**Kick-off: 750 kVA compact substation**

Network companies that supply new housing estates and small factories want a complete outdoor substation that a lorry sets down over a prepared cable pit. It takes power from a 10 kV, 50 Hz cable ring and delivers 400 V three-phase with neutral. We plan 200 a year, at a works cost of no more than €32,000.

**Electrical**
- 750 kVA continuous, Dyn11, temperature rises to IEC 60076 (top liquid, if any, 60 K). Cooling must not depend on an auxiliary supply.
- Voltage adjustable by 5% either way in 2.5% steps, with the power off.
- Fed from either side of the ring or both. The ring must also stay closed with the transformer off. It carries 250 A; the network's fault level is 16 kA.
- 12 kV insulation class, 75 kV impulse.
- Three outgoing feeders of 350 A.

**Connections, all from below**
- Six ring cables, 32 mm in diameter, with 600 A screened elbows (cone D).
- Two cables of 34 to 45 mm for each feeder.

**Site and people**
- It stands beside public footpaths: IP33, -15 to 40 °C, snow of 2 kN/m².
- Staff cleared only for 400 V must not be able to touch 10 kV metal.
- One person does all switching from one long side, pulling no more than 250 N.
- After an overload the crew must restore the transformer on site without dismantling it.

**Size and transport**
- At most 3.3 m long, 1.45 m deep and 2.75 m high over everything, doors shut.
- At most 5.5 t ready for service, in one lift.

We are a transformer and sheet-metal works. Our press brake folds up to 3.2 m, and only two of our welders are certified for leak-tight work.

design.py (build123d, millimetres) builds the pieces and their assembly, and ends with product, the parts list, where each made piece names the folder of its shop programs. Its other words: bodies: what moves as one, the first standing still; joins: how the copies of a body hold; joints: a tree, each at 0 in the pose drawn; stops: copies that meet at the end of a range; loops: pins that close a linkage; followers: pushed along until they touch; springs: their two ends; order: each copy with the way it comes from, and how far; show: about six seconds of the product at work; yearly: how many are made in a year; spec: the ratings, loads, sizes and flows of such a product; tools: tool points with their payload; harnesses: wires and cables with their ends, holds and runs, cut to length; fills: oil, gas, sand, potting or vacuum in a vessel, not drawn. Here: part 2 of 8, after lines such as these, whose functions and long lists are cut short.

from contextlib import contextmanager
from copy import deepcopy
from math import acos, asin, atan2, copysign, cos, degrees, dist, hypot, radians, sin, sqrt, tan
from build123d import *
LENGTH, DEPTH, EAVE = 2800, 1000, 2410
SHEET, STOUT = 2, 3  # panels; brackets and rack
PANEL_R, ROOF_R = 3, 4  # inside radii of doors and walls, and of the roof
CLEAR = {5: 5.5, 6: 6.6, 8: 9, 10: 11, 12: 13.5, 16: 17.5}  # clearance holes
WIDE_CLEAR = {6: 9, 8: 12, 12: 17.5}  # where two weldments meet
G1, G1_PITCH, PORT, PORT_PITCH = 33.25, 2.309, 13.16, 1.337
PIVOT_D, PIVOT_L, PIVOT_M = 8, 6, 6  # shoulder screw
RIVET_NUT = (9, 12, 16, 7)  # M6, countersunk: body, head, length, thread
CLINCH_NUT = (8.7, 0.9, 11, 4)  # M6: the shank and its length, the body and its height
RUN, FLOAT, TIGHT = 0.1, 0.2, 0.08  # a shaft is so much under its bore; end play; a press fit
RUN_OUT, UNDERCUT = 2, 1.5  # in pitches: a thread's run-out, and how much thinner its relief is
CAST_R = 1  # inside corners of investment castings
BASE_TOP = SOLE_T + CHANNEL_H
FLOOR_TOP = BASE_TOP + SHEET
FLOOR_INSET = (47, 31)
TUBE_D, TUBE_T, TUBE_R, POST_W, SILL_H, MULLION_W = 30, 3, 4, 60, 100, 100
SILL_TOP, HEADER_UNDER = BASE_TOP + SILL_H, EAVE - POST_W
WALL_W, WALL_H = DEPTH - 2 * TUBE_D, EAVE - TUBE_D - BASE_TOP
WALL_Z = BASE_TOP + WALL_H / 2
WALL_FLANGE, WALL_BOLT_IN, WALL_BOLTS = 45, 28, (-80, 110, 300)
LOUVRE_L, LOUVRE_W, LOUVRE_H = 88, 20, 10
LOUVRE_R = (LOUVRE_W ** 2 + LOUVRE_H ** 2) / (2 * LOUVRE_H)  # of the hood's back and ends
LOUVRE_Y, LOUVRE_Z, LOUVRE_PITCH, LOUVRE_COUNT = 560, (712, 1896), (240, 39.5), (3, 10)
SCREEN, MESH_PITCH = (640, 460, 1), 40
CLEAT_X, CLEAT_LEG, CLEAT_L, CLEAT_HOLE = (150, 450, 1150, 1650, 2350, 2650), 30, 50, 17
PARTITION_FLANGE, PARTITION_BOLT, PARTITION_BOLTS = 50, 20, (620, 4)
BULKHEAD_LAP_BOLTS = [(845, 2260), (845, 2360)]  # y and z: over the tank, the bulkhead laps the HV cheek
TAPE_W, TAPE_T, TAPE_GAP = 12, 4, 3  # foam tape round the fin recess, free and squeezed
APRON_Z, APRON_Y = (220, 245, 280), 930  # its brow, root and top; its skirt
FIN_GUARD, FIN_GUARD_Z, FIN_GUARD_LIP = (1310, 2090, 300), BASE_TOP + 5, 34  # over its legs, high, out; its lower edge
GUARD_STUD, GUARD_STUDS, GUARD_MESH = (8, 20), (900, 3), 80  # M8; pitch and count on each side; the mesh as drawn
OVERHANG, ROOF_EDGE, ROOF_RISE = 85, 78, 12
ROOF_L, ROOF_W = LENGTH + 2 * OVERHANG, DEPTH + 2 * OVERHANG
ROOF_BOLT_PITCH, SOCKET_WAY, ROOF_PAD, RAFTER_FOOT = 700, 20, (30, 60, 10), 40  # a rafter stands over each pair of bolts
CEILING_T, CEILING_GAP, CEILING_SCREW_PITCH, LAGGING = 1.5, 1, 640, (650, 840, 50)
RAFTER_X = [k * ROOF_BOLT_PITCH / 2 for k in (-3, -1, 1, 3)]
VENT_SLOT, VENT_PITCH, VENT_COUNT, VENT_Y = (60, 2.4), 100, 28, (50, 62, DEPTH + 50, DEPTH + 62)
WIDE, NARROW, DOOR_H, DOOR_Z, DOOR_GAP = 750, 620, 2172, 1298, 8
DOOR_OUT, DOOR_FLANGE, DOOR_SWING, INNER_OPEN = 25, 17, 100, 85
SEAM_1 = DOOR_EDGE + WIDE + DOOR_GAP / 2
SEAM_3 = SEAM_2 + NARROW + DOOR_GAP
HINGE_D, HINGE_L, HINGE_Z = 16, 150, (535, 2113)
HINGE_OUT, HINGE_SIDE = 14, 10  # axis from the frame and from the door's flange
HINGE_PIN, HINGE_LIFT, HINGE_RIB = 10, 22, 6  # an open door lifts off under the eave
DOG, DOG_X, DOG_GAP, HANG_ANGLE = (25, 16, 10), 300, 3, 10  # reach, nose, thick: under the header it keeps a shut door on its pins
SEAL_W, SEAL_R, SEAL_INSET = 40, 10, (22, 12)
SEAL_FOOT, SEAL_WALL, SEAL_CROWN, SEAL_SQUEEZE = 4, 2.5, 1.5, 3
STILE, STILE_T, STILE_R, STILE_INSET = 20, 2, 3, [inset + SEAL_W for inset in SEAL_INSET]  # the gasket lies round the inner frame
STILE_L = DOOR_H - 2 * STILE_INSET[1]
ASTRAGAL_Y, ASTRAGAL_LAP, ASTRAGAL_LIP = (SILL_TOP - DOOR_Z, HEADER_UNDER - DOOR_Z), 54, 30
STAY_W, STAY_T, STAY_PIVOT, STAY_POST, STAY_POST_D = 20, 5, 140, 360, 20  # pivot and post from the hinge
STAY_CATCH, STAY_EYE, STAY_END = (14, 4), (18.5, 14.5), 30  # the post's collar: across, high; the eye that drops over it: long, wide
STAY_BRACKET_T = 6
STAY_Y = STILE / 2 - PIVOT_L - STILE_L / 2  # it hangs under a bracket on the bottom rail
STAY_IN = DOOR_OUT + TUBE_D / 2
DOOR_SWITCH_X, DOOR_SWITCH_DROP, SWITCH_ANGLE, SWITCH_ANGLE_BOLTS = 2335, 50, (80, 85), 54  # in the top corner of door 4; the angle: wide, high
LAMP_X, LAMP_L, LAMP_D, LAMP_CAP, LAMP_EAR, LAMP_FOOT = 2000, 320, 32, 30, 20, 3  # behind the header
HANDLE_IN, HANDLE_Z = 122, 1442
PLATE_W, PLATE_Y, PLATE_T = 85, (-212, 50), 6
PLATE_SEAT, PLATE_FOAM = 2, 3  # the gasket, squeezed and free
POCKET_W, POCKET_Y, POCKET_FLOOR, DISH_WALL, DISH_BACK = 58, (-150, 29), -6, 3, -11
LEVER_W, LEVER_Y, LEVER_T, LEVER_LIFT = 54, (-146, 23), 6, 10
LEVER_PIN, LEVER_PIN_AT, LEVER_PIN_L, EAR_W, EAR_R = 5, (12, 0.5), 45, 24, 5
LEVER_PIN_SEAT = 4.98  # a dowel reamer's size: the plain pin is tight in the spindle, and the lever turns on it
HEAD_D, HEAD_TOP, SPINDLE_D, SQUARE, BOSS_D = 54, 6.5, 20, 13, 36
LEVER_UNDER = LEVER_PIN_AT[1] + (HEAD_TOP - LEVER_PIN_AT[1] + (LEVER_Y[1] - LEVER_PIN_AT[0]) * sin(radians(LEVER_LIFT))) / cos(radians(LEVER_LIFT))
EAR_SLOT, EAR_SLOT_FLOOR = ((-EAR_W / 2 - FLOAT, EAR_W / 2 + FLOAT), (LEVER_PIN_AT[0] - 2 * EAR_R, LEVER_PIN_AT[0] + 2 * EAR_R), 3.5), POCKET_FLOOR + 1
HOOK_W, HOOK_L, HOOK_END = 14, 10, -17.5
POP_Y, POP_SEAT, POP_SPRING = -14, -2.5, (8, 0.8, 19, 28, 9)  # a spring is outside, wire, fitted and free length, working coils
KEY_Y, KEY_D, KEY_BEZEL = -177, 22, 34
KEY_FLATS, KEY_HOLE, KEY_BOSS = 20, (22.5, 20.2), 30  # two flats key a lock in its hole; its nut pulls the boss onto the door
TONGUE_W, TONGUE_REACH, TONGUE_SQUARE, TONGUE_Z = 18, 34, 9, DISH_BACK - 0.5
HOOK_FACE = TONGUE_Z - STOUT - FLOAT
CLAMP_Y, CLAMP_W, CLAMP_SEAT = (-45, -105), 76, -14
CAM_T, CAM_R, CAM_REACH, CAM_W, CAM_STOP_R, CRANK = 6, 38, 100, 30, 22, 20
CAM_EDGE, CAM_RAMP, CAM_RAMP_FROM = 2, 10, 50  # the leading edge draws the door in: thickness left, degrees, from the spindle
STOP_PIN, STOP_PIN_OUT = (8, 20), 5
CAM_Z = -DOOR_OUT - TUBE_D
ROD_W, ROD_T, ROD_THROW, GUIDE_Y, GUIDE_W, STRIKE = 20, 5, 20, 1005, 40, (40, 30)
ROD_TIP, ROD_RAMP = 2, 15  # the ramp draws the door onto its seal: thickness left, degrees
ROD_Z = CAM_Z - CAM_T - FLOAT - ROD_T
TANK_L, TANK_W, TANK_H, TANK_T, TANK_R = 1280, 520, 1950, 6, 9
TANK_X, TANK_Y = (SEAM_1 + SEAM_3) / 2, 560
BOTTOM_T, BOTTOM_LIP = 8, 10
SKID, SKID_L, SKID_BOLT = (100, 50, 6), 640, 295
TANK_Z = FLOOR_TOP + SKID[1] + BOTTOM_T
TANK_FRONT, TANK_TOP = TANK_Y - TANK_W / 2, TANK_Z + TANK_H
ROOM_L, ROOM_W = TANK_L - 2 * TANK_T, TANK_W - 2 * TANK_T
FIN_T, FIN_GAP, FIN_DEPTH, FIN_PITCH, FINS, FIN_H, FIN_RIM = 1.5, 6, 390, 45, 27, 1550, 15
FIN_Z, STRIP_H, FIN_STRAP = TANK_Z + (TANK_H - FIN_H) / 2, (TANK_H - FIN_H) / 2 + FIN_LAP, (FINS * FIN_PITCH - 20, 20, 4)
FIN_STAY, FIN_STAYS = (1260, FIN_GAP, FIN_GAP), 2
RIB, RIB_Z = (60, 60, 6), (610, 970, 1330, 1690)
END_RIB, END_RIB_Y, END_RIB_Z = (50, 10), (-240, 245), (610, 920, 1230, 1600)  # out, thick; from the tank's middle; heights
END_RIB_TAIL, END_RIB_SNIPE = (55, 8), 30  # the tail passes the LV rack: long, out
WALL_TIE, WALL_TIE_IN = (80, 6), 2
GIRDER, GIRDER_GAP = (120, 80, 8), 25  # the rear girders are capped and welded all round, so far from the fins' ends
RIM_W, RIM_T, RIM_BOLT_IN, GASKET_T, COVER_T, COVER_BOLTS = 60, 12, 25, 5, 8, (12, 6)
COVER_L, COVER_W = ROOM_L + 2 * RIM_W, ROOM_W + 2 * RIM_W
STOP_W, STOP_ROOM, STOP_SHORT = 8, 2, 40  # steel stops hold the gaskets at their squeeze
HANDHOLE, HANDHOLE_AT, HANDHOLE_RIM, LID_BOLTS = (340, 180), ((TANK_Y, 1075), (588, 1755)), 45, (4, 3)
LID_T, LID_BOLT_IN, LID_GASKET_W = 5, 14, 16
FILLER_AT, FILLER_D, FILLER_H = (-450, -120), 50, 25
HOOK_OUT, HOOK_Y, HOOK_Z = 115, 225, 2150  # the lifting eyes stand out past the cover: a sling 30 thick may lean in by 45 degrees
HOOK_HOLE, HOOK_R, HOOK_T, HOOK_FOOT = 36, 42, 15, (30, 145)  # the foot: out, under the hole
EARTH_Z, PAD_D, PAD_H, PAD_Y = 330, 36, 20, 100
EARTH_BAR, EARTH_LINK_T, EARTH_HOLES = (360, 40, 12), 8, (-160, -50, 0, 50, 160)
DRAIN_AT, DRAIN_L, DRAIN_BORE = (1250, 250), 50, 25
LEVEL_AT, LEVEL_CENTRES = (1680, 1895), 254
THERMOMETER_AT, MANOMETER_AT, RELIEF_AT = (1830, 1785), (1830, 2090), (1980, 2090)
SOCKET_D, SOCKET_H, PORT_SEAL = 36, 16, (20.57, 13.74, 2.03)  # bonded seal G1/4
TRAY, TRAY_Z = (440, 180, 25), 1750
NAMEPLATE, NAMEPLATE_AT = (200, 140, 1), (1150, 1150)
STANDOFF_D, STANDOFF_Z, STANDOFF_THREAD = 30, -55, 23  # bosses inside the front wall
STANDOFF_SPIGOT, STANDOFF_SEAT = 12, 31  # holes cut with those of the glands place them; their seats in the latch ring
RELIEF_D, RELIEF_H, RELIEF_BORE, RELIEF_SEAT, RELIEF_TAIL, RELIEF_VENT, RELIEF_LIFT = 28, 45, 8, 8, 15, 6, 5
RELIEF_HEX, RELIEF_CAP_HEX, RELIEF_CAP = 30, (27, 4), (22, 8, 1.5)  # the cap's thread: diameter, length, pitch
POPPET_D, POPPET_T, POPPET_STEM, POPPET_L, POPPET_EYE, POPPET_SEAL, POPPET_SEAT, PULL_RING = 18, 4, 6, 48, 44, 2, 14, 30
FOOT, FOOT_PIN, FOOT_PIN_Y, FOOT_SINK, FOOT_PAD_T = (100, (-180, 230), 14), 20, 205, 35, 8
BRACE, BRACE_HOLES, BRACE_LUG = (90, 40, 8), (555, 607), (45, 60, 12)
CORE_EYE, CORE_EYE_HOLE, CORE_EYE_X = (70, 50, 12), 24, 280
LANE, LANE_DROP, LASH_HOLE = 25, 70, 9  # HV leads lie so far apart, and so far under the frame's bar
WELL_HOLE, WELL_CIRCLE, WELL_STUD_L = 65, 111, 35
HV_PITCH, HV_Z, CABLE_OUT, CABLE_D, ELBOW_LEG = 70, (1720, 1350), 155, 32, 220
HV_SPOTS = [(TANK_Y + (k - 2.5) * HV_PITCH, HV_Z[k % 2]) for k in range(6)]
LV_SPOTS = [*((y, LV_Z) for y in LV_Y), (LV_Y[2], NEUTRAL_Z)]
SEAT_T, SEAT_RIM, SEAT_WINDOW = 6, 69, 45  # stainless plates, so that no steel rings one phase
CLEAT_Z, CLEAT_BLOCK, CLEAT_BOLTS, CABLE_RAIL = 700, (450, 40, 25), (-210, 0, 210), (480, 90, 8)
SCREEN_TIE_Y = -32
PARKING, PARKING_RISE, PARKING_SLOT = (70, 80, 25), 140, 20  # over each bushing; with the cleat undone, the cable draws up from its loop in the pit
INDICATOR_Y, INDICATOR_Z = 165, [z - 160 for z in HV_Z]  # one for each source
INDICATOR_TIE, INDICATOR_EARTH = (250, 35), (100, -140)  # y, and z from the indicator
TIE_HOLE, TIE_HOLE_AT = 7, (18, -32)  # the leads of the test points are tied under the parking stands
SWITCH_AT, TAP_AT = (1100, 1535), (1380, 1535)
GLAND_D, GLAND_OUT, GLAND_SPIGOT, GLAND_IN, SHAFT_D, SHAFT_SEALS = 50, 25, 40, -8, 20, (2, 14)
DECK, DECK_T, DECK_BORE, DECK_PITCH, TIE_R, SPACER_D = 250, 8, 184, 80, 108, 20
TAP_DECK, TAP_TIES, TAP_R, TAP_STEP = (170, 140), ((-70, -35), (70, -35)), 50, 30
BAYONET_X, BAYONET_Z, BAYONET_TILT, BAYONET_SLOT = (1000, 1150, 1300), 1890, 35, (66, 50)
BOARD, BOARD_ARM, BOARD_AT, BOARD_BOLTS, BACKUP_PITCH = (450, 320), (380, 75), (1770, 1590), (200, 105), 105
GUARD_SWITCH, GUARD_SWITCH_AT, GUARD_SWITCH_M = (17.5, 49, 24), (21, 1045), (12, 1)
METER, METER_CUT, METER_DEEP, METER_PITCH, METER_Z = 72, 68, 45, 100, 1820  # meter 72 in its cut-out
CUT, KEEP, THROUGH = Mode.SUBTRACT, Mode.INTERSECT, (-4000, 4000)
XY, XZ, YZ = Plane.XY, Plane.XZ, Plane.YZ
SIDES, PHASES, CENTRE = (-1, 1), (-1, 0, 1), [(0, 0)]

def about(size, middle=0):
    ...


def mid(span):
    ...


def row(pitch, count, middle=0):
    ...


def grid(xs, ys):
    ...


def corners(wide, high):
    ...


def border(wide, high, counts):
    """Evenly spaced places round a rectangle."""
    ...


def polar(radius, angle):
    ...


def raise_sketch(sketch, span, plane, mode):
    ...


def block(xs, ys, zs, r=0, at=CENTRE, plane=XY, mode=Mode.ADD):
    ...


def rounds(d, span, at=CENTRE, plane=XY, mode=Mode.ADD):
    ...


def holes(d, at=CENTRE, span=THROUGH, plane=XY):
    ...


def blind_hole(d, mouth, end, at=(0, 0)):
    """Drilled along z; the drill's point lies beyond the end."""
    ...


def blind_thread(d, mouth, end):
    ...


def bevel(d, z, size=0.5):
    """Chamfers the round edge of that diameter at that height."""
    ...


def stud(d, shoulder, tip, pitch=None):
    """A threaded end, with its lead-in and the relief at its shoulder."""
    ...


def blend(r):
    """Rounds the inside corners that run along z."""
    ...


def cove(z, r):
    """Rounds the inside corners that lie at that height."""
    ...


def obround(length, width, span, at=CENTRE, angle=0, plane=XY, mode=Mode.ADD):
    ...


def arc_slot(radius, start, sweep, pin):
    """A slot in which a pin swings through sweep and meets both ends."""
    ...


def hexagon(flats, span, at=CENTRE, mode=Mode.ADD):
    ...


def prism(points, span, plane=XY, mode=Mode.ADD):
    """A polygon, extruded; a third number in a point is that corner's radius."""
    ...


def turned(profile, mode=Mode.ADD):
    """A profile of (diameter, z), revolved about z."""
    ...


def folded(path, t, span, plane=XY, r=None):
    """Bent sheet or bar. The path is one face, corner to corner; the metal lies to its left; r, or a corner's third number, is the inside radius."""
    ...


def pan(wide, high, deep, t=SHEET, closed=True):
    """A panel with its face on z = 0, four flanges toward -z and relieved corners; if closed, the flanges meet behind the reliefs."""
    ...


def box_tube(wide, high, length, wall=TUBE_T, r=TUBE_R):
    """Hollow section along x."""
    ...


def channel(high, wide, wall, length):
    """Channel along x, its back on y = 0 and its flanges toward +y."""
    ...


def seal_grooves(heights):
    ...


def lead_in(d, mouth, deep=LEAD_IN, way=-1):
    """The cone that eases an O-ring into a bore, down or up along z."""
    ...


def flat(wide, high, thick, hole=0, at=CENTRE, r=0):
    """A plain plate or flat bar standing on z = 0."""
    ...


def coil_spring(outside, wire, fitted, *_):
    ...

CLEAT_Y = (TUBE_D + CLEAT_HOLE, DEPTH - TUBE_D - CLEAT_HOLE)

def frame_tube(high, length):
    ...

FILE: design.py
def rivet_nut_seats(mouths, out):
    with Locations(*[Plane(mouth, z_dir=out) for mouth in mouths]):
        CounterSinkHole(RIVET_NUT[0] / 2, RIVET_NUT[1] / 2, 2 * TUBE_T, 90)


def make_corner_post():
    return frame_tube(POST_W, EAVE - BASE_TOP)


def make_front_sill():
    return frame_tube(SILL_H, LENGTH - 2 * POST_W)


def make_hv_rear_sill():
    return frame_tube(SILL_H, SEAM_1 + MULLION_W / 2 - POST_W)


def make_lv_rear_sill():
    return frame_tube(SILL_H, LENGTH - POST_W - SEAM_3 + MULLION_W / 2)


def make_end_rail():
    return frame_tube(POST_W, WALL_W)


def make_mullion():
    with BuildPart() as tube:
        box_tube(TUBE_D, MULLION_W, HEADER_UNDER - SILL_TOP)
        rivet_nut_seats([(x, TUBE_D / 2, PARTITION_BOLT) for x in row(*PARTITION_BOLTS)], (0, 1, 0))
    return tube.part


def make_rear_header():
    """The roof bolts clamp its top wall; the socket reaches them through the bottom one."""
    spots = grid(RAFTER_X, [0])
    with BuildPart() as tube:
        box_tube(TUBE_D, POST_W, LENGTH - 2 * POST_W)
        holes(CLEAR[10], spots)  # oversize, for the weldments' tolerance
        holes(SOCKET_WAY, spots, (-POST_W, 0))
    return tube.part


def make_front_header():
    """It also carries the door switch's angle and the lamp."""
    with BuildPart() as tube:
        add(make_rear_header())
        rivet_nut_seats([(x, 0, -POST_W / 2) for x in about(SWITCH_ANGLE_BOLTS, DOOR_SWITCH_X - LENGTH / 2)], (0, 0, -1))
        rivet_nut_seats([(x, TUBE_D / 2, 0) for x in about(LAMP_L + LAMP_EAR, LAMP_X - LENGTH / 2)], (0, 1, 0))
    return tube.part


def make_door_switch_angle():
    """Hangs under the header, flush with its front; the origin is the switch's seat."""
    wide, high = SWITCH_ANGLE
    with BuildPart() as angle:
        folded([(DOOR_SWITCH_DROP, -TUBE_D), (DOOR_SWITCH_DROP, 0), (DOOR_SWITCH_DROP - high, 0)], STOUT, about(wide), YZ)
        holes(GUARD_SWITCH_M[0] + 0.5)
        holes(CLEAR[6], grid(about(SWITCH_ANGLE_BOLTS), [-TUBE_D / 2]), plane=XZ)
    return angle.part


LAMP_SCREWS = grid(about(LAMP_L + LAMP_EAR), [0])


def make_bay_lamp():
    with BuildPart() as lamp:
        block(about(LAMP_L + 2 * LAMP_EAR), about(LAMP_D), (0, LAMP_FOOT), 6)
        block(about(LAMP_CAP), about(LAMP_D), (0, LAMP_D), 3, grid(about(LAMP_L - LAMP_CAP), [0]))
        rounds(LAMP_D - 4, about(LAMP_L - LAMP_CAP), [(0, LAMP_D / 2)], YZ)
        holes(CLEAR[6], LAMP_SCREWS)
    return lamp.part


def make_sill_cleat():
    with BuildPart() as angle:
        block(about(CLEAT_L), (0, CLEAT_LEG), (0, STOUT))
        block(about(CLEAT_L), (0, STOUT), (0, CLEAT_LEG))
        holes(WIDE_CLEAR[8], [(0, CLEAT_HOLE)])
    return angle.part


LOUVRE_GROUPS = [(DEPTH / 2 - LOUVRE_Y, z - WALL_Z) for z in LOUVRE_Z]
LOUVRES = [spot for x, y in LOUVRE_GROUPS for spot in grid(row(LOUVRE_PITCH[0], LOUVRE_COUNT[0], x), row(LOUVRE_PITCH[1], LOUVRE_COUNT[1], y))]


def louvres(under=0, mode=Mode.ADD):
    """The hoods' outer faces, or those so far under them: an arched back between two ball ends, lanced along the lower edge."""
    with BuildPart() as hood:
        with BuildSketch(XZ) as lance:
            SlotCenterToCenter(LOUVRE_L - 2 * LOUVRE_W, 2 * (LOUVRE_R - under))
            Rectangle(2 * LOUVRE_L, 2 * LOUVRE_R, align=(Align.CENTER, Align.MIN), mode=KEEP)
        revolve(lance.sketch, -Axis.X, 90)
        split(bisect_by=XY.offset(LOUVRE_R - LOUVRE_H - under))
    add([Pos(x, y - LOUVRE_W / 2, LOUVRE_H - LOUVRE_R) * deepcopy(hood.part) for x, y in LOUVRES], mode=mode)


def make_end_wall():
    with BuildPart() as wall:
        pan(WALL_W, WALL_H, WALL_FLANGE, closed=False)  # the welds to the posts fill the corners
        holes(WIDE_CLEAR[8], grid(WALL_BOLTS, [-WALL_BOLT_IN]), (0, WALL_H), XZ)
        louvres()
        louvres(SHEET, CUT)
    return wall.part


def make_insect_screen():
    with BuildPart() as screen:  # the mesh is drawn coarse
        block(about(SCREEN[0]), about(SCREEN[1]), (0, SCREEN[2]))
        block(about(MESH_PITCH - 2), about(MESH_PITCH - 2), THROUGH, at=grid(row(MESH_PITCH, 14), row(MESH_PITCH, 10)), mode=CUT)
    return screen.part


RECESS_Y = TANK_Y + COVER_W / 2 + 2 * TAPE_GAP  # the rear panel passes the tank's cover here
RECESS_W, TANK_REAR = SEAM_3 - SEAM_1 - MULLION_W - 3, TANK_Y + TANK_W / 2
STRIP_FACE = TANK_REAR + TANK_T
APRON_BOLTS = [(x - TANK_X, CLEAT_Y[1]) for x in CLEAT_X if SEAM_1 < x < SEAM_3]
RIM_NOTCH = (TANK_TOP - 2, TANK_TOP + 45)
PARTITION_Z = (FLOOR_TOP, EAVE - 2)
PARTITION_BOLT_Z = row(*PARTITION_BOLTS, mid((SILL_TOP, HEADER_UNDER)))


def make_rear_panel():
    """Closes the fin recess above the tank and leads the warm air out; its origin is the header's lower inner edge."""
    back = RECESS_Y - DEPTH + TUBE_D + SHEET
    with BuildPart() as panel:
        folded([(back, TANK_TOP - HEADER_UNDER), (back, back), (0, 0), (0, TUBE_D)], SHEET, about(RECESS_W), YZ)
    return panel.part


def make_rear_apron():
    """Closes the fin recess under the tank, and sheds the rain over the ends of the skids."""
    (brow, root, top), back = APRON_Z, STRIP_FACE + TAPE_GAP
    with BuildPart() as apron:
        folded([(back, top), (back, root), (APRON_Y, brow), (APRON_Y, FLOOR_TOP), (DEPTH - FLOOR_INSET[1], FLOOR_TOP)], SHEET, about(RECESS_W), YZ)
        holes(WIDE_CLEAR[8], APRON_BOLTS)
    return apron.part


def make_apron_seal():
    return flat(TANK_L, TAPE_W, TAPE_T)


def make_recess_seal():
    return flat(TANK_H - BOTTOM_LIP, TAPE_W, TAPE_T)


def make_rim_seal():
    return flat(RECESS_W, TAPE_W, 2 * TAPE_T)


FIN_GUARD_NUTS = grid(about(FIN_GUARD[0] + FIN_GUARD_LIP), row(*GUARD_STUDS, FIN_GUARD[1] / 2))


def make_fin_guard():
    """Keeps hands from the hot fins; its origin is on the frame's rear face, at the guard's lower edge. The top is open."""
    (wide, high, out), cell = FIN_GUARD, about(GUARD_MESH - 4)
    tip, leg, back = wide / 2 + FIN_GUARD_LIP, wide / 2 - STOUT, out - STOUT
    xs, ys, zs = row(GUARD_MESH, 16), row(GUARD_MESH, 3, out / 2), row(GUARD_MESH, 25, high / 2)
    with BuildPart() as guard:  # the mesh is drawn coarse
        folded([(-tip, 0), (-leg, 0), (-leg, back), (leg, back), (leg, 0), (tip, 0)], STOUT, (0, high))
        block(about(2 * leg), (2 * STOUT, back), (0, STOUT))
        for spots, plane in ((grid(xs, ys), XY), (grid(xs, zs), XZ), (grid(ys, zs), YZ)):
            block(cell, cell, THROUGH, at=spots, plane=plane, mode=CUT)
        holes(WIDE_CLEAR[8], FIN_GUARD_NUTS, plane=XZ)
    return guard.part


def partition_holes(side, shift=0):
    holes(WIDE_CLEAR[6], grid([side * (MULLION_W / 2 - PARTITION_BOLT) + shift], PARTITION_BOLT_Z), plane=XZ)


def make_bulkhead():
    """Closes the cable bay before and above the tank's left end."""
    with BuildPart() as sheet:
        folded([(SHEET - PARTITION_FLANGE, TUBE_D), (0, TUBE_D), (0, RECESS_Y - 2)], SHEET, PARTITION_Z)
        block(THROUGH, (TANK_FRONT + TAPE_W, DEPTH), (0, TANK_TOP), mode=CUT)
        block(THROUGH, (TANK_FRONT - BOTTOM_LIP - 2, DEPTH), (0, TANK_Z + BOTTOM_LIP), mode=CUT)
        block(THROUGH, (TANK_Y - COVER_W / 2 - 4, DEPTH), RIM_NOTCH, mode=CUT)
        block(about(METER_CUT), about(METER_CUT), THROUGH, at=grid([INDICATOR_Y], INDICATOR_Z), plane=YZ, mode=CUT)
        holes(CLEAR[6], [(INDICATOR_EARTH[0], z + INDICATOR_EARTH[1]) for z in INDICATOR_Z] + BULKHEAD_LAP_BOLTS, plane=YZ)
        partition_holes(-1, SHEET)
    return sheet.part


def make_partition():
    """Parts HV from LV, before and above the tank."""
    with BuildPart() as sheet:
        folded([(-PARTITION_FLANGE, TUBE_D), (0, TUBE_D), (0, RECESS_Y - 2)], SHEET, PARTITION_Z)
        block(THROUGH, (TANK_FRONT - 2, DEPTH), (0, TANK_TOP), mode=CUT)
        block(THROUGH, (TANK_FRONT - BOTTOM_LIP - 2, DEPTH), (0, TANK_Z + BOTTOM_LIP), mode=CUT)
        block(THROUGH, (TANK_Y - COVER_W / 2 - 4, DEPTH), RIM_NOTCH, mode=CUT)
        block(about(2 * RIB[1] + 6), about(RIB[0] + 14), THROUGH, at=grid([TANK_FRONT], RIB_Z), plane=YZ, mode=CUT)
        partition_holes(-1)
    return sheet.part


def make_cheek():
    """Closes the LV bay against the fin recess."""
    with BuildPart() as sheet:
        folded([(PARTITION_FLANGE, DEPTH - TUBE_D), (0, DEPTH - TUBE_D), (0, TANK_REAR - TAPE_W)], SHEET, PARTITION_Z)
        block(THROUGH, (0, TANK_Y + COVER_W / 2 + 4), RIM_NOTCH, mode=CUT)
        block(THROUGH, (0, TANK_Y + TANK_W / 2 + BOTTOM_LIP + 2), (0, TANK_Z + BOTTOM_LIP), mode=CUT)
        partition_holes(1)
    return sheet.part


def make_hv_cheek():
    """Closes the cable bay against the fin recess."""
    with BuildPart() as sheet:
        add(make_cheek())
        mirror(about=YZ, mode=Mode.REPLACE)
        holes(WIDE_CLEAR[6], BULKHEAD_LAP_BOLTS, plane=YZ)
    return sheet.part


# ---------------------------------------------------------------- pieces: roof
def make_roof_skin():
    half = ROOF_W / 2
    with BuildPart() as skin:
        folded([(half, 0), (half, ROOF_EDGE), (0, ROOF_EDGE + ROOF_RISE), (-half, ROOF_EDGE), (-half, 0)], SHEET, about(ROOF_L), YZ, ROOF_R)
    return skin.part


def roof_section():
    """The room under the skin."""
    half, edge = ROOF_W / 2 - SHEET, ROOF_EDGE - SHEET
    return [(half, 0), (half, edge, ROOF_R), (0, edge + ROOF_RISE), (-half, edge, ROOF_R), (-half, 0)]


def make_roof_gable():
    with BuildPart() as gable:
        prism(roof_section(), about(SHEET))
    return gable.part


def make_rafter():
    """An angle; the ceiling is screwed up to its foot."""
    web, toe = about(RAFTER_FOOT)
    with BuildPart() as rafter:
        folded([(web, ROOF_EDGE + ROOF_RISE), (web, CEILING_T), (toe, CEILING_T)], SHEET, about(ROOF_W), XZ)
        prism(roof_section(), THROUGH, YZ, KEEP)
        holes(CLEAR[8], grid([0], about(DEPTH - TUBE_D)))
        holes(CLINCH_NUT[0], grid([0], about(CEILING_SCREW_PITCH)))
    return rafter.part


ROOF_BOLTS, CEILING_SCREWS = grid(RAFTER_X, about(DEPTH - TUBE_D)), grid(RAFTER_X, about(CEILING_SCREW_PITCH))


def make_ceiling():
    """Air passes up through the front slots, over the lagging, and out under the rear eave."""
    with BuildPart() as sheet:
        block(*(about(size - 2 * (SHEET + CEILING_GAP)) for size in (ROOF_L, ROOF_W)), (0, CEILING_T), ROOF_R)
        holes(WIDE_CLEAR[8], ROOF_BOLTS)
        holes(WIDE_CLEAR[6], CEILING_SCREWS)
        obround(*VENT_SLOT, THROUGH, grid(row(VENT_PITCH, VENT_COUNT), [y - DEPTH / 2 for y in VENT_Y]), mode=CUT)
    return sheet.part


def make_roof_pad():
    return flat(*ROOF_PAD, 8)


def make_roof_lagging():
    return flat(*LAGGING)


def make_end_lagging():
    return flat(LAGGING[0] / 2, *LAGGING[1:])


# ---------------------------------------------------------------- pieces: doors
def spindle_at(wide, hand):
    """hand is -1 for hinges on the left, seen from outside, and 1 on the right."""
    return -hand * (wide / 2 - HANDLE_IN), HANDLE_Z - DOOR_Z


DISH_X, DISH_Y = about(POCKET_W + 2 * DISH_WALL), (POCKET_Y[0] - DISH_WALL, POCKET_Y[1] + DISH_WALL)


def dish_cutout(x, y):
    block((DISH_X[0] - 0.5, DISH_X[1] + 0.5), (DISH_Y[0] - 0.5, DISH_Y[1] + 0.5), THROUGH, 4, [(x, y)], mode=CUT)


def double_d(d, flats, span, at=CENTRE, mode=Mode.ADD):
    """The flatted section of a cam lock 22, and of its hole."""
    with BuildSketch() as outline:
        with Locations(*at):
            Circle(d / 2)
            Rectangle(flats, 2 * d, mode=KEEP)
    raise_sketch(outline.sketch, span, XY, mode)


def lock_hole(x, y):
    double_d(*KEY_HOLE, THROUGH, [(x, y)], CUT)


def door_leaf(wide, hand, handle=True, concealed=False):
    with BuildPart() as leaf:
        pan(wide, DOOR_H, DOOR_FLANGE)
        if handle:
            x, y = spindle_at(wide, hand)
            dish_cutout(x, y)
            lock_hole(x, y + KEY_Y)
        if concealed:  # the flange swings past the fixed half of each hinge
            notches = [(hand * wide / 2, z - DOOR_Z) for z in HINGE_Z]
            block(about(4 * SHEET), (-HINGE_L / 2 - 3, 3), (-DOOR_OUT, -SHEET - PANEL_R - 0.5), at=notches, mode=CUT)
    return leaf.part


def make_cable_door():
    return door_leaf(WIDE, -1)


def make_operating_door():
    return door_leaf(WIDE, -1, concealed=True)


def make_lv_passive_door():
    return door_leaf(NARROW, -1, handle=False, concealed=True)


def make_lv_active_door():
    return door_leaf(NARROW, 1)


def make_hv_rear_door():
    return door_leaf(WIDE, 1)


def make_lv_rear_door():
    return door_leaf(NARROW, -1)


def door_tube(length):
    with BuildPart() as tube:
        box_tube(STILE, STILE, length, STILE_T, STILE_R)
    return tube.part


def make_door_stile():
    return door_tube(STILE_L)


def make_wide_door_rail():
    return door_tube(WIDE - 2 * STILE_INSET[0] - 2 * STILE)


def make_narrow_door_rail():
    return door_tube(NARROW - 2 * STILE_INSET[0] - 2 * STILE)


def door_seal(ends, mitred=SIDES):
    """A hollow EPDM D-section along x, with its outer edge toward +y. It is drawn free: the frame presses its thin crown in."""
    half, high = SEAL_W / 2, DOOR_OUT - SHEET + SEAL_SQUEEZE
    side, top, r = half - SEAL_WALL, high - SEAL_CROWN, SEAL_R - SEAL_WALL
    with BuildPart() as strip:
        prism([(-half, 0), (half, 0), (half, high, SEAL_R), (-half, high, SEAL_R)], ends, YZ)
        prism([(-side, SEAL_FOOT, SEAL_CROWN), (side, SEAL_FOOT, SEAL_CROWN), (side, top, r), (-side, top, r)], ends, YZ, CUT)
        for way in mitred:
            end = ends[way > 0]
            prism([(end, half), (end, -half), (end - way * SEAL_W, -half)], THROUGH, mode=CUT)
    return strip.part


def make_upright_seal():
    return door_seal(about(DOOR_H - 2 * SEAL_INSET[1]))


def make_wide_seal():
    return door_seal(about(WIDE - 2 * SEAL_INSET[0]))


def make_narrow_seal():
    return door_seal(about(NARROW - 2 * SEAL_INSET[0]))


def make_passive_foot_seal():
    """It runs on to the door's meeting edge, and ends square against the astragal."""
    return door_seal((SEAL_INSET[0] - NARROW / 2, NARROW / 2 - SHEET - PANEL_R), [-1])


def make_passive_head_seal():
    with BuildPart() as strip:
        add(make_passive_foot_seal())
        mirror(about=YZ, mode=Mode.REPLACE)
    return strip.part


def make_astragal():
    """On the passive door's meeting edge, x = 0, flush with the frame: the other door's gasket bears on its face and the cam on its lip."""
    left, face = -STILE_INSET[0], -DOOR_OUT
    with BuildPart() as strip:
        path = [(ASTRAGAL_LAP - ASTRAGAL_LIP, CAM_Z), (ASTRAGAL_LAP, CAM_Z), (ASTRAGAL_LAP, face), (left + STOUT, face), (left + STOUT, -SHEET)]
        folded(path, STOUT, about(STILE_L), XZ)
        block((-SHEET - PANEL_R, ASTRAGAL_LAP - 2 * STOUT - 2), ASTRAGAL_Y, (face - STOUT, face))
    return strip.part


def stay_pivot(angle):
    """The stay's pivot on the door: along the sill from the hinge, and out from the sill's middle."""
    behind = HINGE_OUT + TUBE_D / 2
    x, y = polar(hypot(STAY_PIVOT, behind), degrees(atan2(behind, STAY_PIVOT)) - angle)
    return x, behind - y


def stay_span(angle):
    """From the stay's pivot on the door to the post on the sill."""
    return dist(stay_pivot(angle), (STAY_POST, 0))


def stay_post_at(swing):
    """From the hinge to the post on which the stay stops its door at that angle."""
    x, out = stay_pivot(swing)
    return x + sqrt(stay_span(DOOR_SWING) ** 2 - out ** 2)


def make_door_stay():
    """It slides on top of the post's collar. With the door wide open, the eye at the slot's end drops over the collar and holds the door
    both ways (350 N in a wind of 10 m/s). A toe lifts it off to shut the door.
    """
    near, far = stay_span(0) - PIVOT_D - 2, stay_span(DOOR_SWING) + PIVOT_D / 2
    eye = [(far - STAY_EYE[0] / 2, 0)]
    with BuildPart() as stay:
        obround(far + STAY_W / 2, STAY_W, (0, STAY_T), [(far / 2 - STAY_W / 4, 0)])
        obround(STAY_END + STAY_EYE[0] - STAY_EYE[1], STAY_END, (0, STAY_T), eye)
        blend(STAY_T)
        holes(PIVOT_D + FLOAT)
        obround(eye[0][0] - near, PIVOT_D + 2 * FLOAT, THROUGH, [(mid((near, eye[0][0])), 0)], mode=CUT)
        obround(*STAY_EYE, THROUGH, eye, mode=CUT)
    return stay.part


def make_stay_bracket():
    with BuildPart() as bracket:
        block(about(STAY_W + 10), (SHEET + STILE - STAY_IN, STAY_W / 2), (-STAY_BRACKET_T, 0), 2)
        holes(PIVOT_M)
    return bracket.part


def make_stay_post():
    top = DOOR_Z + STAY_Y - SILL_TOP
    with BuildPart() as post:
        rounds(STAY_POST_D, (0, top - STAY_CATCH[1]))
        rounds(STAY_CATCH[0], (0, top))
        holes(PIVOT_M)
    return post.part


def make_door_dog():
    """It stands on the top rail, x = 0, and reaches up behind the gasket; y = 0 is the rail's top."""
    (reach, nose, thick), top = DOG, HEADER_UNDER - DOG_GAP - DOOR_Z - STILE_L / 2
    with BuildPart() as dog:
        prism([(0, STILE_R - STILE), (reach, STILE_R - STILE, thick), (reach, top, 2), (reach - nose, top, 2), (reach - nose, -STILE_R, thick / 2),
               (0, -STILE_R)], about(thick))
    return dog.part


def hinge_half(side, rib):
    rounds(HINGE_D, (0, side * HINGE_L / 2))
    chamfer(edges().filter_by(GeomType.CIRCLE), 1.5)
    block((0, rib), about(HINGE_RIB), (side * 4, side * (HINGE_L / 2 - 4)))


def make_hinge_pin():
    with BuildPart() as half:
        hinge_half(-1, HINGE_OUT)
        turned([(0, 0), (HINGE_PIN, 0), (HINGE_PIN, HINGE_LIFT - 2), (HINGE_PIN - 3, HINGE_LIFT), (0, HINGE_LIFT)])
    return half.part


def make_hinge_barrel():
    with BuildPart() as half:
        hinge_half(1, HINGE_SIDE)
        holes(HINGE_PIN + FLOAT, span=(0, HINGE_LIFT + 2))
    return half.part


# ---------------------------------------------------------------- pieces: handle and lock
LIFTED = Pos(0, *LEVER_PIN_AT) * Rot(-LEVER_LIFT, 0, 0) * Pos(0, -LEVER_PIN_AT[0], -LEVER_PIN_AT[1])
CLAMP_SCREWS = grid([0], CLAMP_Y)


def make_escutcheon():
    with BuildPart() as plate:
        rounds(BOSS_D, (CAM_Z + FLOAT, 0))
        obround(CAM_STOP_R + 2 * STOP_PIN[0], 2 * STOP_PIN[0], (CAM_Z + FLOAT, 0), [(0, CAM_STOP_R / 2)], 90)
        blend(3 * CAST_R)
        block(DISH_X, DISH_Y, (DISH_BACK, PLATE_SEAT), 5)
        block(about(PLATE_W), PLATE_Y, (PLATE_SEAT, PLATE_T), 4)
        chamfer(plate.edges().group_by(Axis.Z)[-1], 1.5)
        rounds(KEY_BOSS, (0, PLATE_SEAT), [(0, KEY_Y)])
        cove(PLATE_SEAT, CAST_R / 2)
        rounds(12, (CLAMP_SEAT, 0), CLAMP_SCREWS)
        cove(DISH_BACK, CAST_R)
        block(about(POCKET_W), POCKET_Y, (POCKET_FLOOR, PLATE_T), 3, mode=CUT)
        cove(POCKET_FLOOR, CAST_R)
        block(about(HOOK_W + 4), (POCKET_Y[0] + CAST_R, LEVER_Y[0] + HOOK_L + 2), (DISH_BACK, POCKET_FLOOR), 1, mode=CUT)
        holes(SPINDLE_D)
        lead_in(SPINDLE_D, POCKET_FLOOR)
        lock_hole(0, KEY_Y)
        holes(5, CLAMP_SCREWS)
        blind_hole(STOP_PIN[0], CAM_Z, CAM_Z + STOP_PIN[1] - STOP_PIN_OUT, (0, CAM_STOP_R))
    return plate.part


def make_handle_gasket():
    """Drawn free: the clamp, home on its bosses, squeezes it by a third."""
    with BuildPart() as gasket:
        block(about(PLATE_W), PLATE_Y, (0, PLATE_FOAM), 4)
        dish_cutout(0, 0)
        holes(KEY_BOSS + CAST_R, [(0, KEY_Y)])
    return gasket.part


def make_handle_lever():
    """Built lying shut. Its heel stops on the spindle's head when the spring has lifted it."""
    tip, (pin_y, pin_z) = LEVER_Y[0], LEVER_PIN_AT
    with BuildPart() as lever:
        block(about(LEVER_W), LEVER_Y, (POCKET_FLOOR, LEVER_UNDER + LEVER_T), 3)
        chamfer(lever.edges().group_by(Axis.Z)[-1], 2)
        block(THROUGH, (tip + HOOK_L, LEVER_Y[1]), (POCKET_FLOOR, LEVER_UNDER), mode=CUT)
        block(about(HOOK_W), (tip, tip + HOOK_L), (HOOK_END, LEVER_UNDER))
        block(THROUGH, (tip, tip + HOOK_L / 2), (HOOK_FACE, DISH_BACK), mode=CUT)  # the key's cam enters here
        block(about(EAR_W), about(2 * EAR_R, pin_y), (pin_z, LEVER_UNDER))
        rounds(2 * EAR_R, about(EAR_W), [LEVER_PIN_AT], YZ)
        for z in (LEVER_UNDER, POCKET_FLOOR, DISH_BACK, HOOK_FACE):
            cove(z, CAST_R / 2)
        holes(LEVER_PIN + RUN, [LEVER_PIN_AT], plane=YZ)
        holes(POP_SPRING[0] + 1, [(0, POP_Y)], (0, POP_SEAT + POP_SPRING[2]), Plane(LIFTED.inverse()))
    return lever.part


def make_handle_spindle():
    end = CAM_Z - CAM_T + FLOAT
    with BuildPart() as spindle:
        rounds(HEAD_D, (POCKET_FLOOR, HEAD_TOP))
        bevel(HEAD_D, HEAD_TOP)
        rounds(SPINDLE_D - RUN, (CAM_Z, 0))
        bevel(SPINDLE_D - RUN, CAM_Z)
        block(about(SQUARE), about(SQUARE), (end, CAM_Z))
        seal_grooves([2 * DISH_BACK])
        block(*EAR_SLOT[:2], (EAR_SLOT_FLOOR, HEAD_TOP), EAR_SLOT[2], mode=CUT)
        holes(LEVER_PIN_SEAT, [LEVER_PIN_AT], plane=YZ)
        holes(POP_SPRING[0] + 0.5, [(0, POP_Y)], (POP_SEAT, HEAD_TOP))
        blind_thread(8, end, end + 18)
    return spindle.part


def make_lever_spring():
    return coil_spring(*POP_SPRING)


def make_handle_clamp():
    back = CLAMP_SEAT - SHEET
    with BuildPart() as clamp:
        span = about(abs(CLAMP_Y[1] - CLAMP_Y[0]) + 24, -mid(CLAMP_Y))
        folded([(-CLAMP_W / 2, -SHEET), (-CLAMP_W / 2, back), (CLAMP_W / 2, back), (CLAMP_W / 2, -SHEET)], SHEET, span, XZ)
        holes(CLEAR[5], CLAMP_SCREWS)
    return clamp.part


def make_lock_cam(ramped=True):
    """It is ramped on both faces, and turned over for doors of the other hand."""
    edge, ramp = CAM_W / 2, (CAM_T - CAM_EDGE) / 2 / tan(radians(CAM_RAMP))
    with BuildPart() as cam:
        rounds(2 * CAM_R, about(CAM_T))
        block((0, CAM_REACH), about(CAM_W), about(CAM_T), 8)
        for tip, face in zip(about(CAM_EDGE), about(CAM_T)) if ramped else ():
            prism([(edge, tip), (edge, face), (edge - ramp, face)], (CAM_RAMP_FROM, CAM_REACH), YZ, CUT)
        block(about(SQUARE + FLOAT), about(SQUARE + FLOAT), THROUGH, mode=CUT)
        holes(PIVOT_M, [(CRANK, CRANK), (-CRANK, -CRANK)])
        arc_slot(CAM_STOP_R, 90, 90, STOP_PIN[0])
    return cam.part

def lock_rod(reach):
    with BuildPart() as rod:
        obround(reach + ROD_W / 2, ROD_W, (0, ROD_T), [(0, reach / 2 - ROD_W / 4)], 90)
        prism([(reach, ROD_TIP), (reach, ROD_T), (reach - (ROD_T - ROD_TIP) / tan(radians(ROD_RAMP)), ROD_T)], THROUGH, YZ, CUT)
        holes(PIVOT_D + FLOAT)
    return rod.part


def make_upper_lock_rod():
    return lock_rod(HEADER_UNDER + ROD_THROW - HANDLE_Z - CRANK)


def make_lower_lock_rod():
    return lock_rod(HANDLE_Z - CRANK - SILL_TOP + ROD_THROW)


def make_rod_guide():
    with BuildPart() as guide:
        folded([(STOUT / 2, ROD_Z - 6), (STOUT / 2, -SHEET), (-DOOR_OUT, -SHEET)], STOUT, about(GUIDE_W), YZ)
        block(about(ROD_W + 0.6), THROUGH, (ROD_Z - FLOAT, ROD_Z + ROD_T + FLOAT), mode=CUT)
    return guide.part


def make_rod_strike():
    return flat(*STRIKE, CAM_T)


def make_key_cylinder():
    with BuildPart() as body:
        rounds(KEY_BEZEL, (PLATE_T, PLATE_T + 3))
        chamfer(body.edges().group_by(Axis.Z)[-1], 1.5)
        double_d(KEY_D, KEY_FLATS, (DISH_BACK - 0.4, PLATE_T))
        holes(15.1)
        holes(20.2, span=(PLATE_T + 1, PLATE_T + 3))
    return body.part


def tongue_seat(z):
    block(about(TONGUE_SQUARE), about(TONGUE_SQUARE), (z - STOUT + FLOAT, z))
    holes(5, span=(z - STOUT, z + 9))


def make_key_plug():
    with BuildPart() as plug:
        rounds(15, (TONGUE_Z, PLATE_T + 1))
        rounds(20, (PLATE_T + 1, PLATE_T + 3.5))
        block(about(2.5), about(11), (0, PLATE_T + 4), mode=CUT)
        tongue_seat(TONGUE_Z)
    return plug.part


def make_lock_tongue():
    with BuildPart() as tongue:
        obround(TONGUE_REACH + TONGUE_W / 2, TONGUE_W, (-STOUT, 0), [(TONGUE_REACH / 2 - TONGUE_W / 4, 0)])
        block(about(TONGUE_SQUARE + FLOAT), about(TONGUE_SQUARE + FLOAT), THROUGH, mode=CUT)
    return tongue.part


def make_lock_nut():
    with BuildPart() as nut:
        hexagon(27, (0, 5))
        holes(KEY_D)
    return nut.part


# ---------------------------------------------------------------- pieces: tank
SWITCH_TIES = [polar(TIE_R, a) for a in (0, 90, 180, 270)]
WALL_BOSSES = ((SWITCH_AT, SWITCH_TIES), (TAP_AT, TAP_TIES), (BOARD_AT, corners(*BOARD_BOLTS)))


def on_shell(spots, middle):
    return [(u - middle, z - TANK_Z) for u, z in spots]


def around(spots, margin):
    return [(min(values) - margin, max(values) + margin) for values in zip(*spots)]


def make_tank_shell():
    """The front and both ends, folded from one plate."""
    x, y, front = TANK_L / 2, TANK_W / 2, (0, TANK_W)
    with BuildPart() as shell:
        folded([(-x, y + TANK_T), (-x, -y), (x, -y), (x, y + TANK_T)], TANK_T, (0, TANK_H), r=TANK_R)
        for spots, side in ((HV_SPOTS[::2], -1), (HV_SPOTS[1::2], -1), (LV_SPOTS, 1)):
            block(*around(on_shell(spots, TANK_Y), SEAT_WINDOW), (0, side * TANK_L), 20, plane=YZ, mode=CUT)
        for spot, side in zip(on_shell(HANDHOLE_AT, TANK_Y), SIDES):
            block(*map(about, HANDHOLE), (0, side * TANK_L), 10, [spot], YZ, CUT)
        holes(STANDOFF_SPIGOT, on_shell([(x + u, z + v) for (x, z), spots in WALL_BOSSES for u, v in spots], TANK_X), front, XZ)
        holes(GLAND_SPIGOT + FLOAT, on_shell([SWITCH_AT, TAP_AT], TANK_X), front, XZ)
        holes(DRAIN_BORE, on_shell([DRAIN_AT], TANK_X), front, XZ)
        level = grid(LEVEL_AT[:1], about(LEVEL_CENTRES, LEVEL_AT[1]))
        holes(12.5, on_shell([THERMOMETER_AT, MANOMETER_AT, RELIEF_AT, *level], TANK_X), front, XZ)
        bayonets = grid(BAYONET_X, [BAYONET_Z - TANK_T / 2 * tan(radians(BAYONET_TILT))])
        obround(*BAYONET_SLOT, front, on_shell(bayonets, TANK_X), 90, XZ, CUT)
    return shell.part


def bushing_plate(spots):
    """Its origin is the first bushing's seat."""
    spots = [(y - spots[0][0], z - spots[0][1]) for y, z in spots]
    with BuildPart() as plate:  # bushing well
        block(*around(spots, SEAT_RIM), (-SEAT_T, 0), 20)
        holes(WELL_HOLE, spots)
    return plate.part


def make_hv_bushing_plate():
    return bushing_plate(HV_SPOTS[::2])


def make_lv_bushing_plate():
    return bushing_plate(LV_SPOTS)


def make_tank_bottom():
    return flat(TANK_L + 2 * BOTTOM_LIP, TANK_W + 2 * BOTTOM_LIP, BOTTOM_T, r=BOTTOM_LIP)


def make_tank_rear_strip():
    return flat(ROOM_L, STRIP_H, TANK_T)


def make_fin_wall():
    fins = grid(row(FIN_PITCH, FINS), [0])
    with BuildPart() as wall:
        block(about(ROOM_L), (0, FIN_T), (0, FIN_H))
        block(about(FIN_GAP + 2 * FIN_T), (0, FIN_DEPTH), (FIN_RIM, FIN_H - FIN_RIM), at=fins)
        block(about(FIN_GAP), (0, FIN_DEPTH - FIN_T), (FIN_RIM + FIN_T, FIN_H - FIN_RIM - FIN_T), at=fins, mode=CUT)
    return wall.part


def make_fin_stay():
    """Stands in a fin and keeps its flanks from bulging; the oil passes round both ends."""
    return flat(*FIN_STAY)


def make_wall_tie():
    """Holds the end walls together across the fin wall, whose pleats bear no pull."""
    return flat(ROOM_L, *WALL_TIE)


def make_end_rib():
    (out, thick), (front, rear), (tail, low) = END_RIB, END_RIB_Y, END_RIB_TAIL
    with BuildPart() as rib:
        prism([(front, 0), (rear, 0), (rear, out - END_RIB_SNIPE), (rear - END_RIB_SNIPE, out, thick),
               (front + tail + out - low, out, thick), (front + tail, low, thick), (front, low)], about(thick), XZ)
    return rib.part


def make_fin_strap():
    """Ties the tips of the fins against hum and knocks."""
    return flat(*FIN_STRAP)


def make_tank_skid():
    with BuildPart() as skid:
        channel(*SKID, SKID_L)
        holes(CLEAR[16], grid(about(2 * SKID_BOLT), [0]), plane=XZ)
    return skid.part


def make_rear_girder():
    with BuildPart() as girder:
        channel(*GIRDER, TANK_L)
    return girder.part


def make_girder_cap():
    high, wide, wall = GIRDER
    return flat(wide - wall, high - 2 * wall, STOUT)


def make_tank_stiffener():
    with BuildPart() as rib:
        channel(*RIB, TANK_L)
    return rib.part


COVER_HOLES = border(COVER_L - 2 * RIM_BOLT_IN, COVER_W - 2 * RIM_BOLT_IN, COVER_BOLTS)
LID = (HANDHOLE[0] + 2 * HANDHOLE_RIM, HANDHOLE[1] + 2 * HANDHOLE_RIM)
LID_HOLES = border(LID[0] - 2 * LID_BOLT_IN, LID[1] - 2 * LID_BOLT_IN, LID_BOLTS)


def make_long_rim():
    return flat(COVER_L, RIM_W, RIM_T, 12, grid(sorted({x for x, y in COVER_HOLES if y > ROOM_W / 2}), [RIM_W / 2 - RIM_BOLT_IN]))


def make_end_rim():
    return flat(ROOM_W, RIM_W, RIM_T, 12, grid(sorted({y for _, y in COVER_HOLES if abs(y) < ROOM_W / 2}), [RIM_W / 2 - RIM_BOLT_IN]))


def frame_plate(outside, inside, thick, hole=0, spots=()):
    with BuildPart() as frame:
        block(about(outside[0]), about(outside[1]), (0, thick), 10)
        block(about(inside[0]), about(inside[1]), THROUGH, 10, mode=CUT)
        if hole:
            holes(hole, spots)
    return frame.part


def make_cover_gasket():
    inset = 2 * (STOP_W + STOP_ROOM)
    return frame_plate((COVER_L - inset, COVER_W - inset), (ROOM_L, ROOM_W), GASKET_T + 1, CLEAR[12], COVER_HOLES)


def make_long_cover_stop():
    return flat(COVER_L - STOP_SHORT, STOP_W, GASKET_T)


def make_end_cover_stop():
    return flat(COVER_W - STOP_SHORT, STOP_W, GASKET_T)


def make_tank_cover():
    with BuildPart() as cover:
        block(about(COVER_L), about(COVER_W), (0, COVER_T), 10)
        holes(CLEAR[12], COVER_HOLES)
        holes(DRAIN_BORE, [FILLER_AT])
    return cover.part


def make_handhole_frame():
    return frame_plate(LID, HANDHOLE, RIM_T, 10, LID_HOLES)


def make_handhole_gasket():
    return frame_plate([size + 2 * LID_GASKET_W for size in HANDHOLE], HANDHOLE, GASKET_T + 1)


def make_lid_stop():
    return frame_plate(LID, [size + 2 * (LID_GASKET_W + STOP_ROOM) for size in HANDHOLE], GASKET_T, CLEAR[10], LID_HOLES)


def make_handhole_lid():
    return flat(*LID, LID_T, CLEAR[10], LID_HOLES, 10)


def weld_boss(outside, bore, length):
    with BuildPart() as boss:
        rounds(outside, (0, length))
        bevel(outside, length, 1)
        holes(bore)
    return boss.part


def make_filler_boss():
    return weld_boss(FILLER_D, G1, FILLER_H)


def make_drain_nipple():
    return weld_boss(G1, DRAIN_BORE, DRAIN_L)


def make_gauge_socket():
    return weld_boss(SOCKET_D, PORT, SOCKET_H)


def make_earth_pad():
    return weld_boss(PAD_D, 12, PAD_H)


def make_wall_boss():
    """It is welded all round inside, and over its spigot outside."""
    with BuildPart() as boss:
        rounds(STANDOFF_SPIGOT - RUN, (-TANK_T, -TANK_T / 3))
        bevel(STANDOFF_SPIGOT - RUN, -TANK_T / 3)
        rounds(STANDOFF_D, (STANDOFF_Z, -TANK_T))
        bevel(STANDOFF_D, STANDOFF_Z, 1)
        blind_thread(10, STANDOFF_Z, STANDOFF_Z + STANDOFF_THREAD)
    return boss.part


def make_tank_eye():
    """A bracket, welded along the end wall, x = 0, and under the rim; y = 0 is the height of its hole."""
    (toe, low), rim, under, tip, r = HOOK_FOOT, RIM_W - TANK_T, TANK_TOP - HOOK_Z, HOOK_OUT + HOOK_R, HOOK_R - 2
    with BuildPart() as eye:
        prism([(0, -low), (toe, -low), (tip, tip - toe - low, r), (tip, HOOK_R, r), (rim + HOOK_R, HOOK_R, r), (rim + under, under, HOOK_T), (0, under)],
              about(HOOK_T))
        holes(HOOK_HOLE, [(HOOK_OUT, 0)])
    return eye.part


def make_lifting_eye():
    """Stands on its edge y = 0."""
    wide, high, thick = CORE_EYE
    r = min(wide, high) / 2 - 1
    with BuildPart() as eye:
        prism([(-wide / 2, 0), (wide / 2, 0), (wide / 2, high, r), (-wide / 2, high, r)], about(thick))
        holes(CORE_EYE_HOLE, [(0, high - CORE_EYE_HOLE - 2)])
    return eye.part


def make_locating_pin():
    with BuildPart() as pin:
        turned([(0, 0), (FOOT_PIN, 0), (FOOT_PIN, 15), (FOOT_PIN / 2, 30), (0, 30)])
    return pin.part


def make_brace_lug():
    return flat(*BRACE_LUG, 12, [(BRACE_HOLES[1] - (ROOM_L - BRACE_LUG[0]) / 2, 0)])


def make_drip_tray():
    with BuildPart() as tray:  # the corners are welded oil-tight; the beads are left out
        pan(*TRAY)
    return tray.part


def make_nameplate():
    return flat(*NAMEPLATE, r=4)


def bridge(wide, high, out, t):
    folded([(wide / 2, 0), (wide / 2, out), (-wide / 2, out), (-wide / 2, 0)], t, about(high), XZ, 1.25 * t)


def make_parking_stand():
    with BuildPart() as stand:
        bridge(*PARKING, STOUT)
        obround(PARKING[1] + PARKING_SLOT, PARKING_SLOT, THROUGH, [(0, PARKING[1] / 2)], 90, mode=CUT)
        holes(TIE_HOLE, [TIE_HOLE_AT])
    return stand.part


def make_cable_rail():
    with BuildPart() as rail:
        bridge(*CABLE_RAIL[:2], SEAT_T + CABLE_OUT - CLEAT_BLOCK[2], CABLE_RAIL[2])
        holes(8, grid(CLEAT_BOLTS, [0]))
        holes(LASH_HOLE, [(u, SCREEN_TIE_Y) for x in about(2 * HV_PITCH) for u in about(LANE, x)])
    return rail.part


def make_cable_cleat():
    with BuildPart() as half:
        block(about(CLEAT_BLOCK[0]), about(CLEAT_BLOCK[1]), (0, CLEAT_BLOCK[2]))
        holes(CABLE_D, grid(row(HV_PITCH, 6), [0]), plane=XZ)
        holes(CLEAR[8], grid(CLEAT_BOLTS, [0]))
    return half.part


def make_earth_bar():
    with BuildPart() as bar:
        block(about(EARTH_BAR[0]), about(EARTH_BAR[1]), (0, EARTH_BAR[2]))
        holes(CLEAR[12], grid(about(2 * PAD_Y), [0]))
        holes(12, grid(EARTH_HOLES, [0]))
    return bar.part


def make_relief_body():
    thread, long, pitch = RELIEF_CAP
    with BuildPart() as body:
        stud(PORT, 0, -RELIEF_TAIL, PORT_PITCH)
        hexagon(RELIEF_HEX, (0, RELIEF_SEAT))
        rounds(RELIEF_D, (0, RELIEF_H))
        bevel(RELIEF_D, RELIEF_H)
        holes(RELIEF_BORE)
        holes(thread - pitch, span=(RELIEF_SEAT, RELIEF_H))
        holes(thread, span=(RELIEF_H - long - RUN_OUT * pitch, RELIEF_H))
        holes(RELIEF_VENT, [(0, RELIEF_SEAT + 5)], plane=XZ)
    return body.part


def make_relief_cap():
    thread, long, pitch = RELIEF_CAP
    with BuildPart() as cap:
        stud(thread, 0, -long, pitch)
        hexagon(RELIEF_CAP_HEX[0], (0, RELIEF_CAP_HEX[1]))
        holes(POPPET_STEM)
    return cap.part
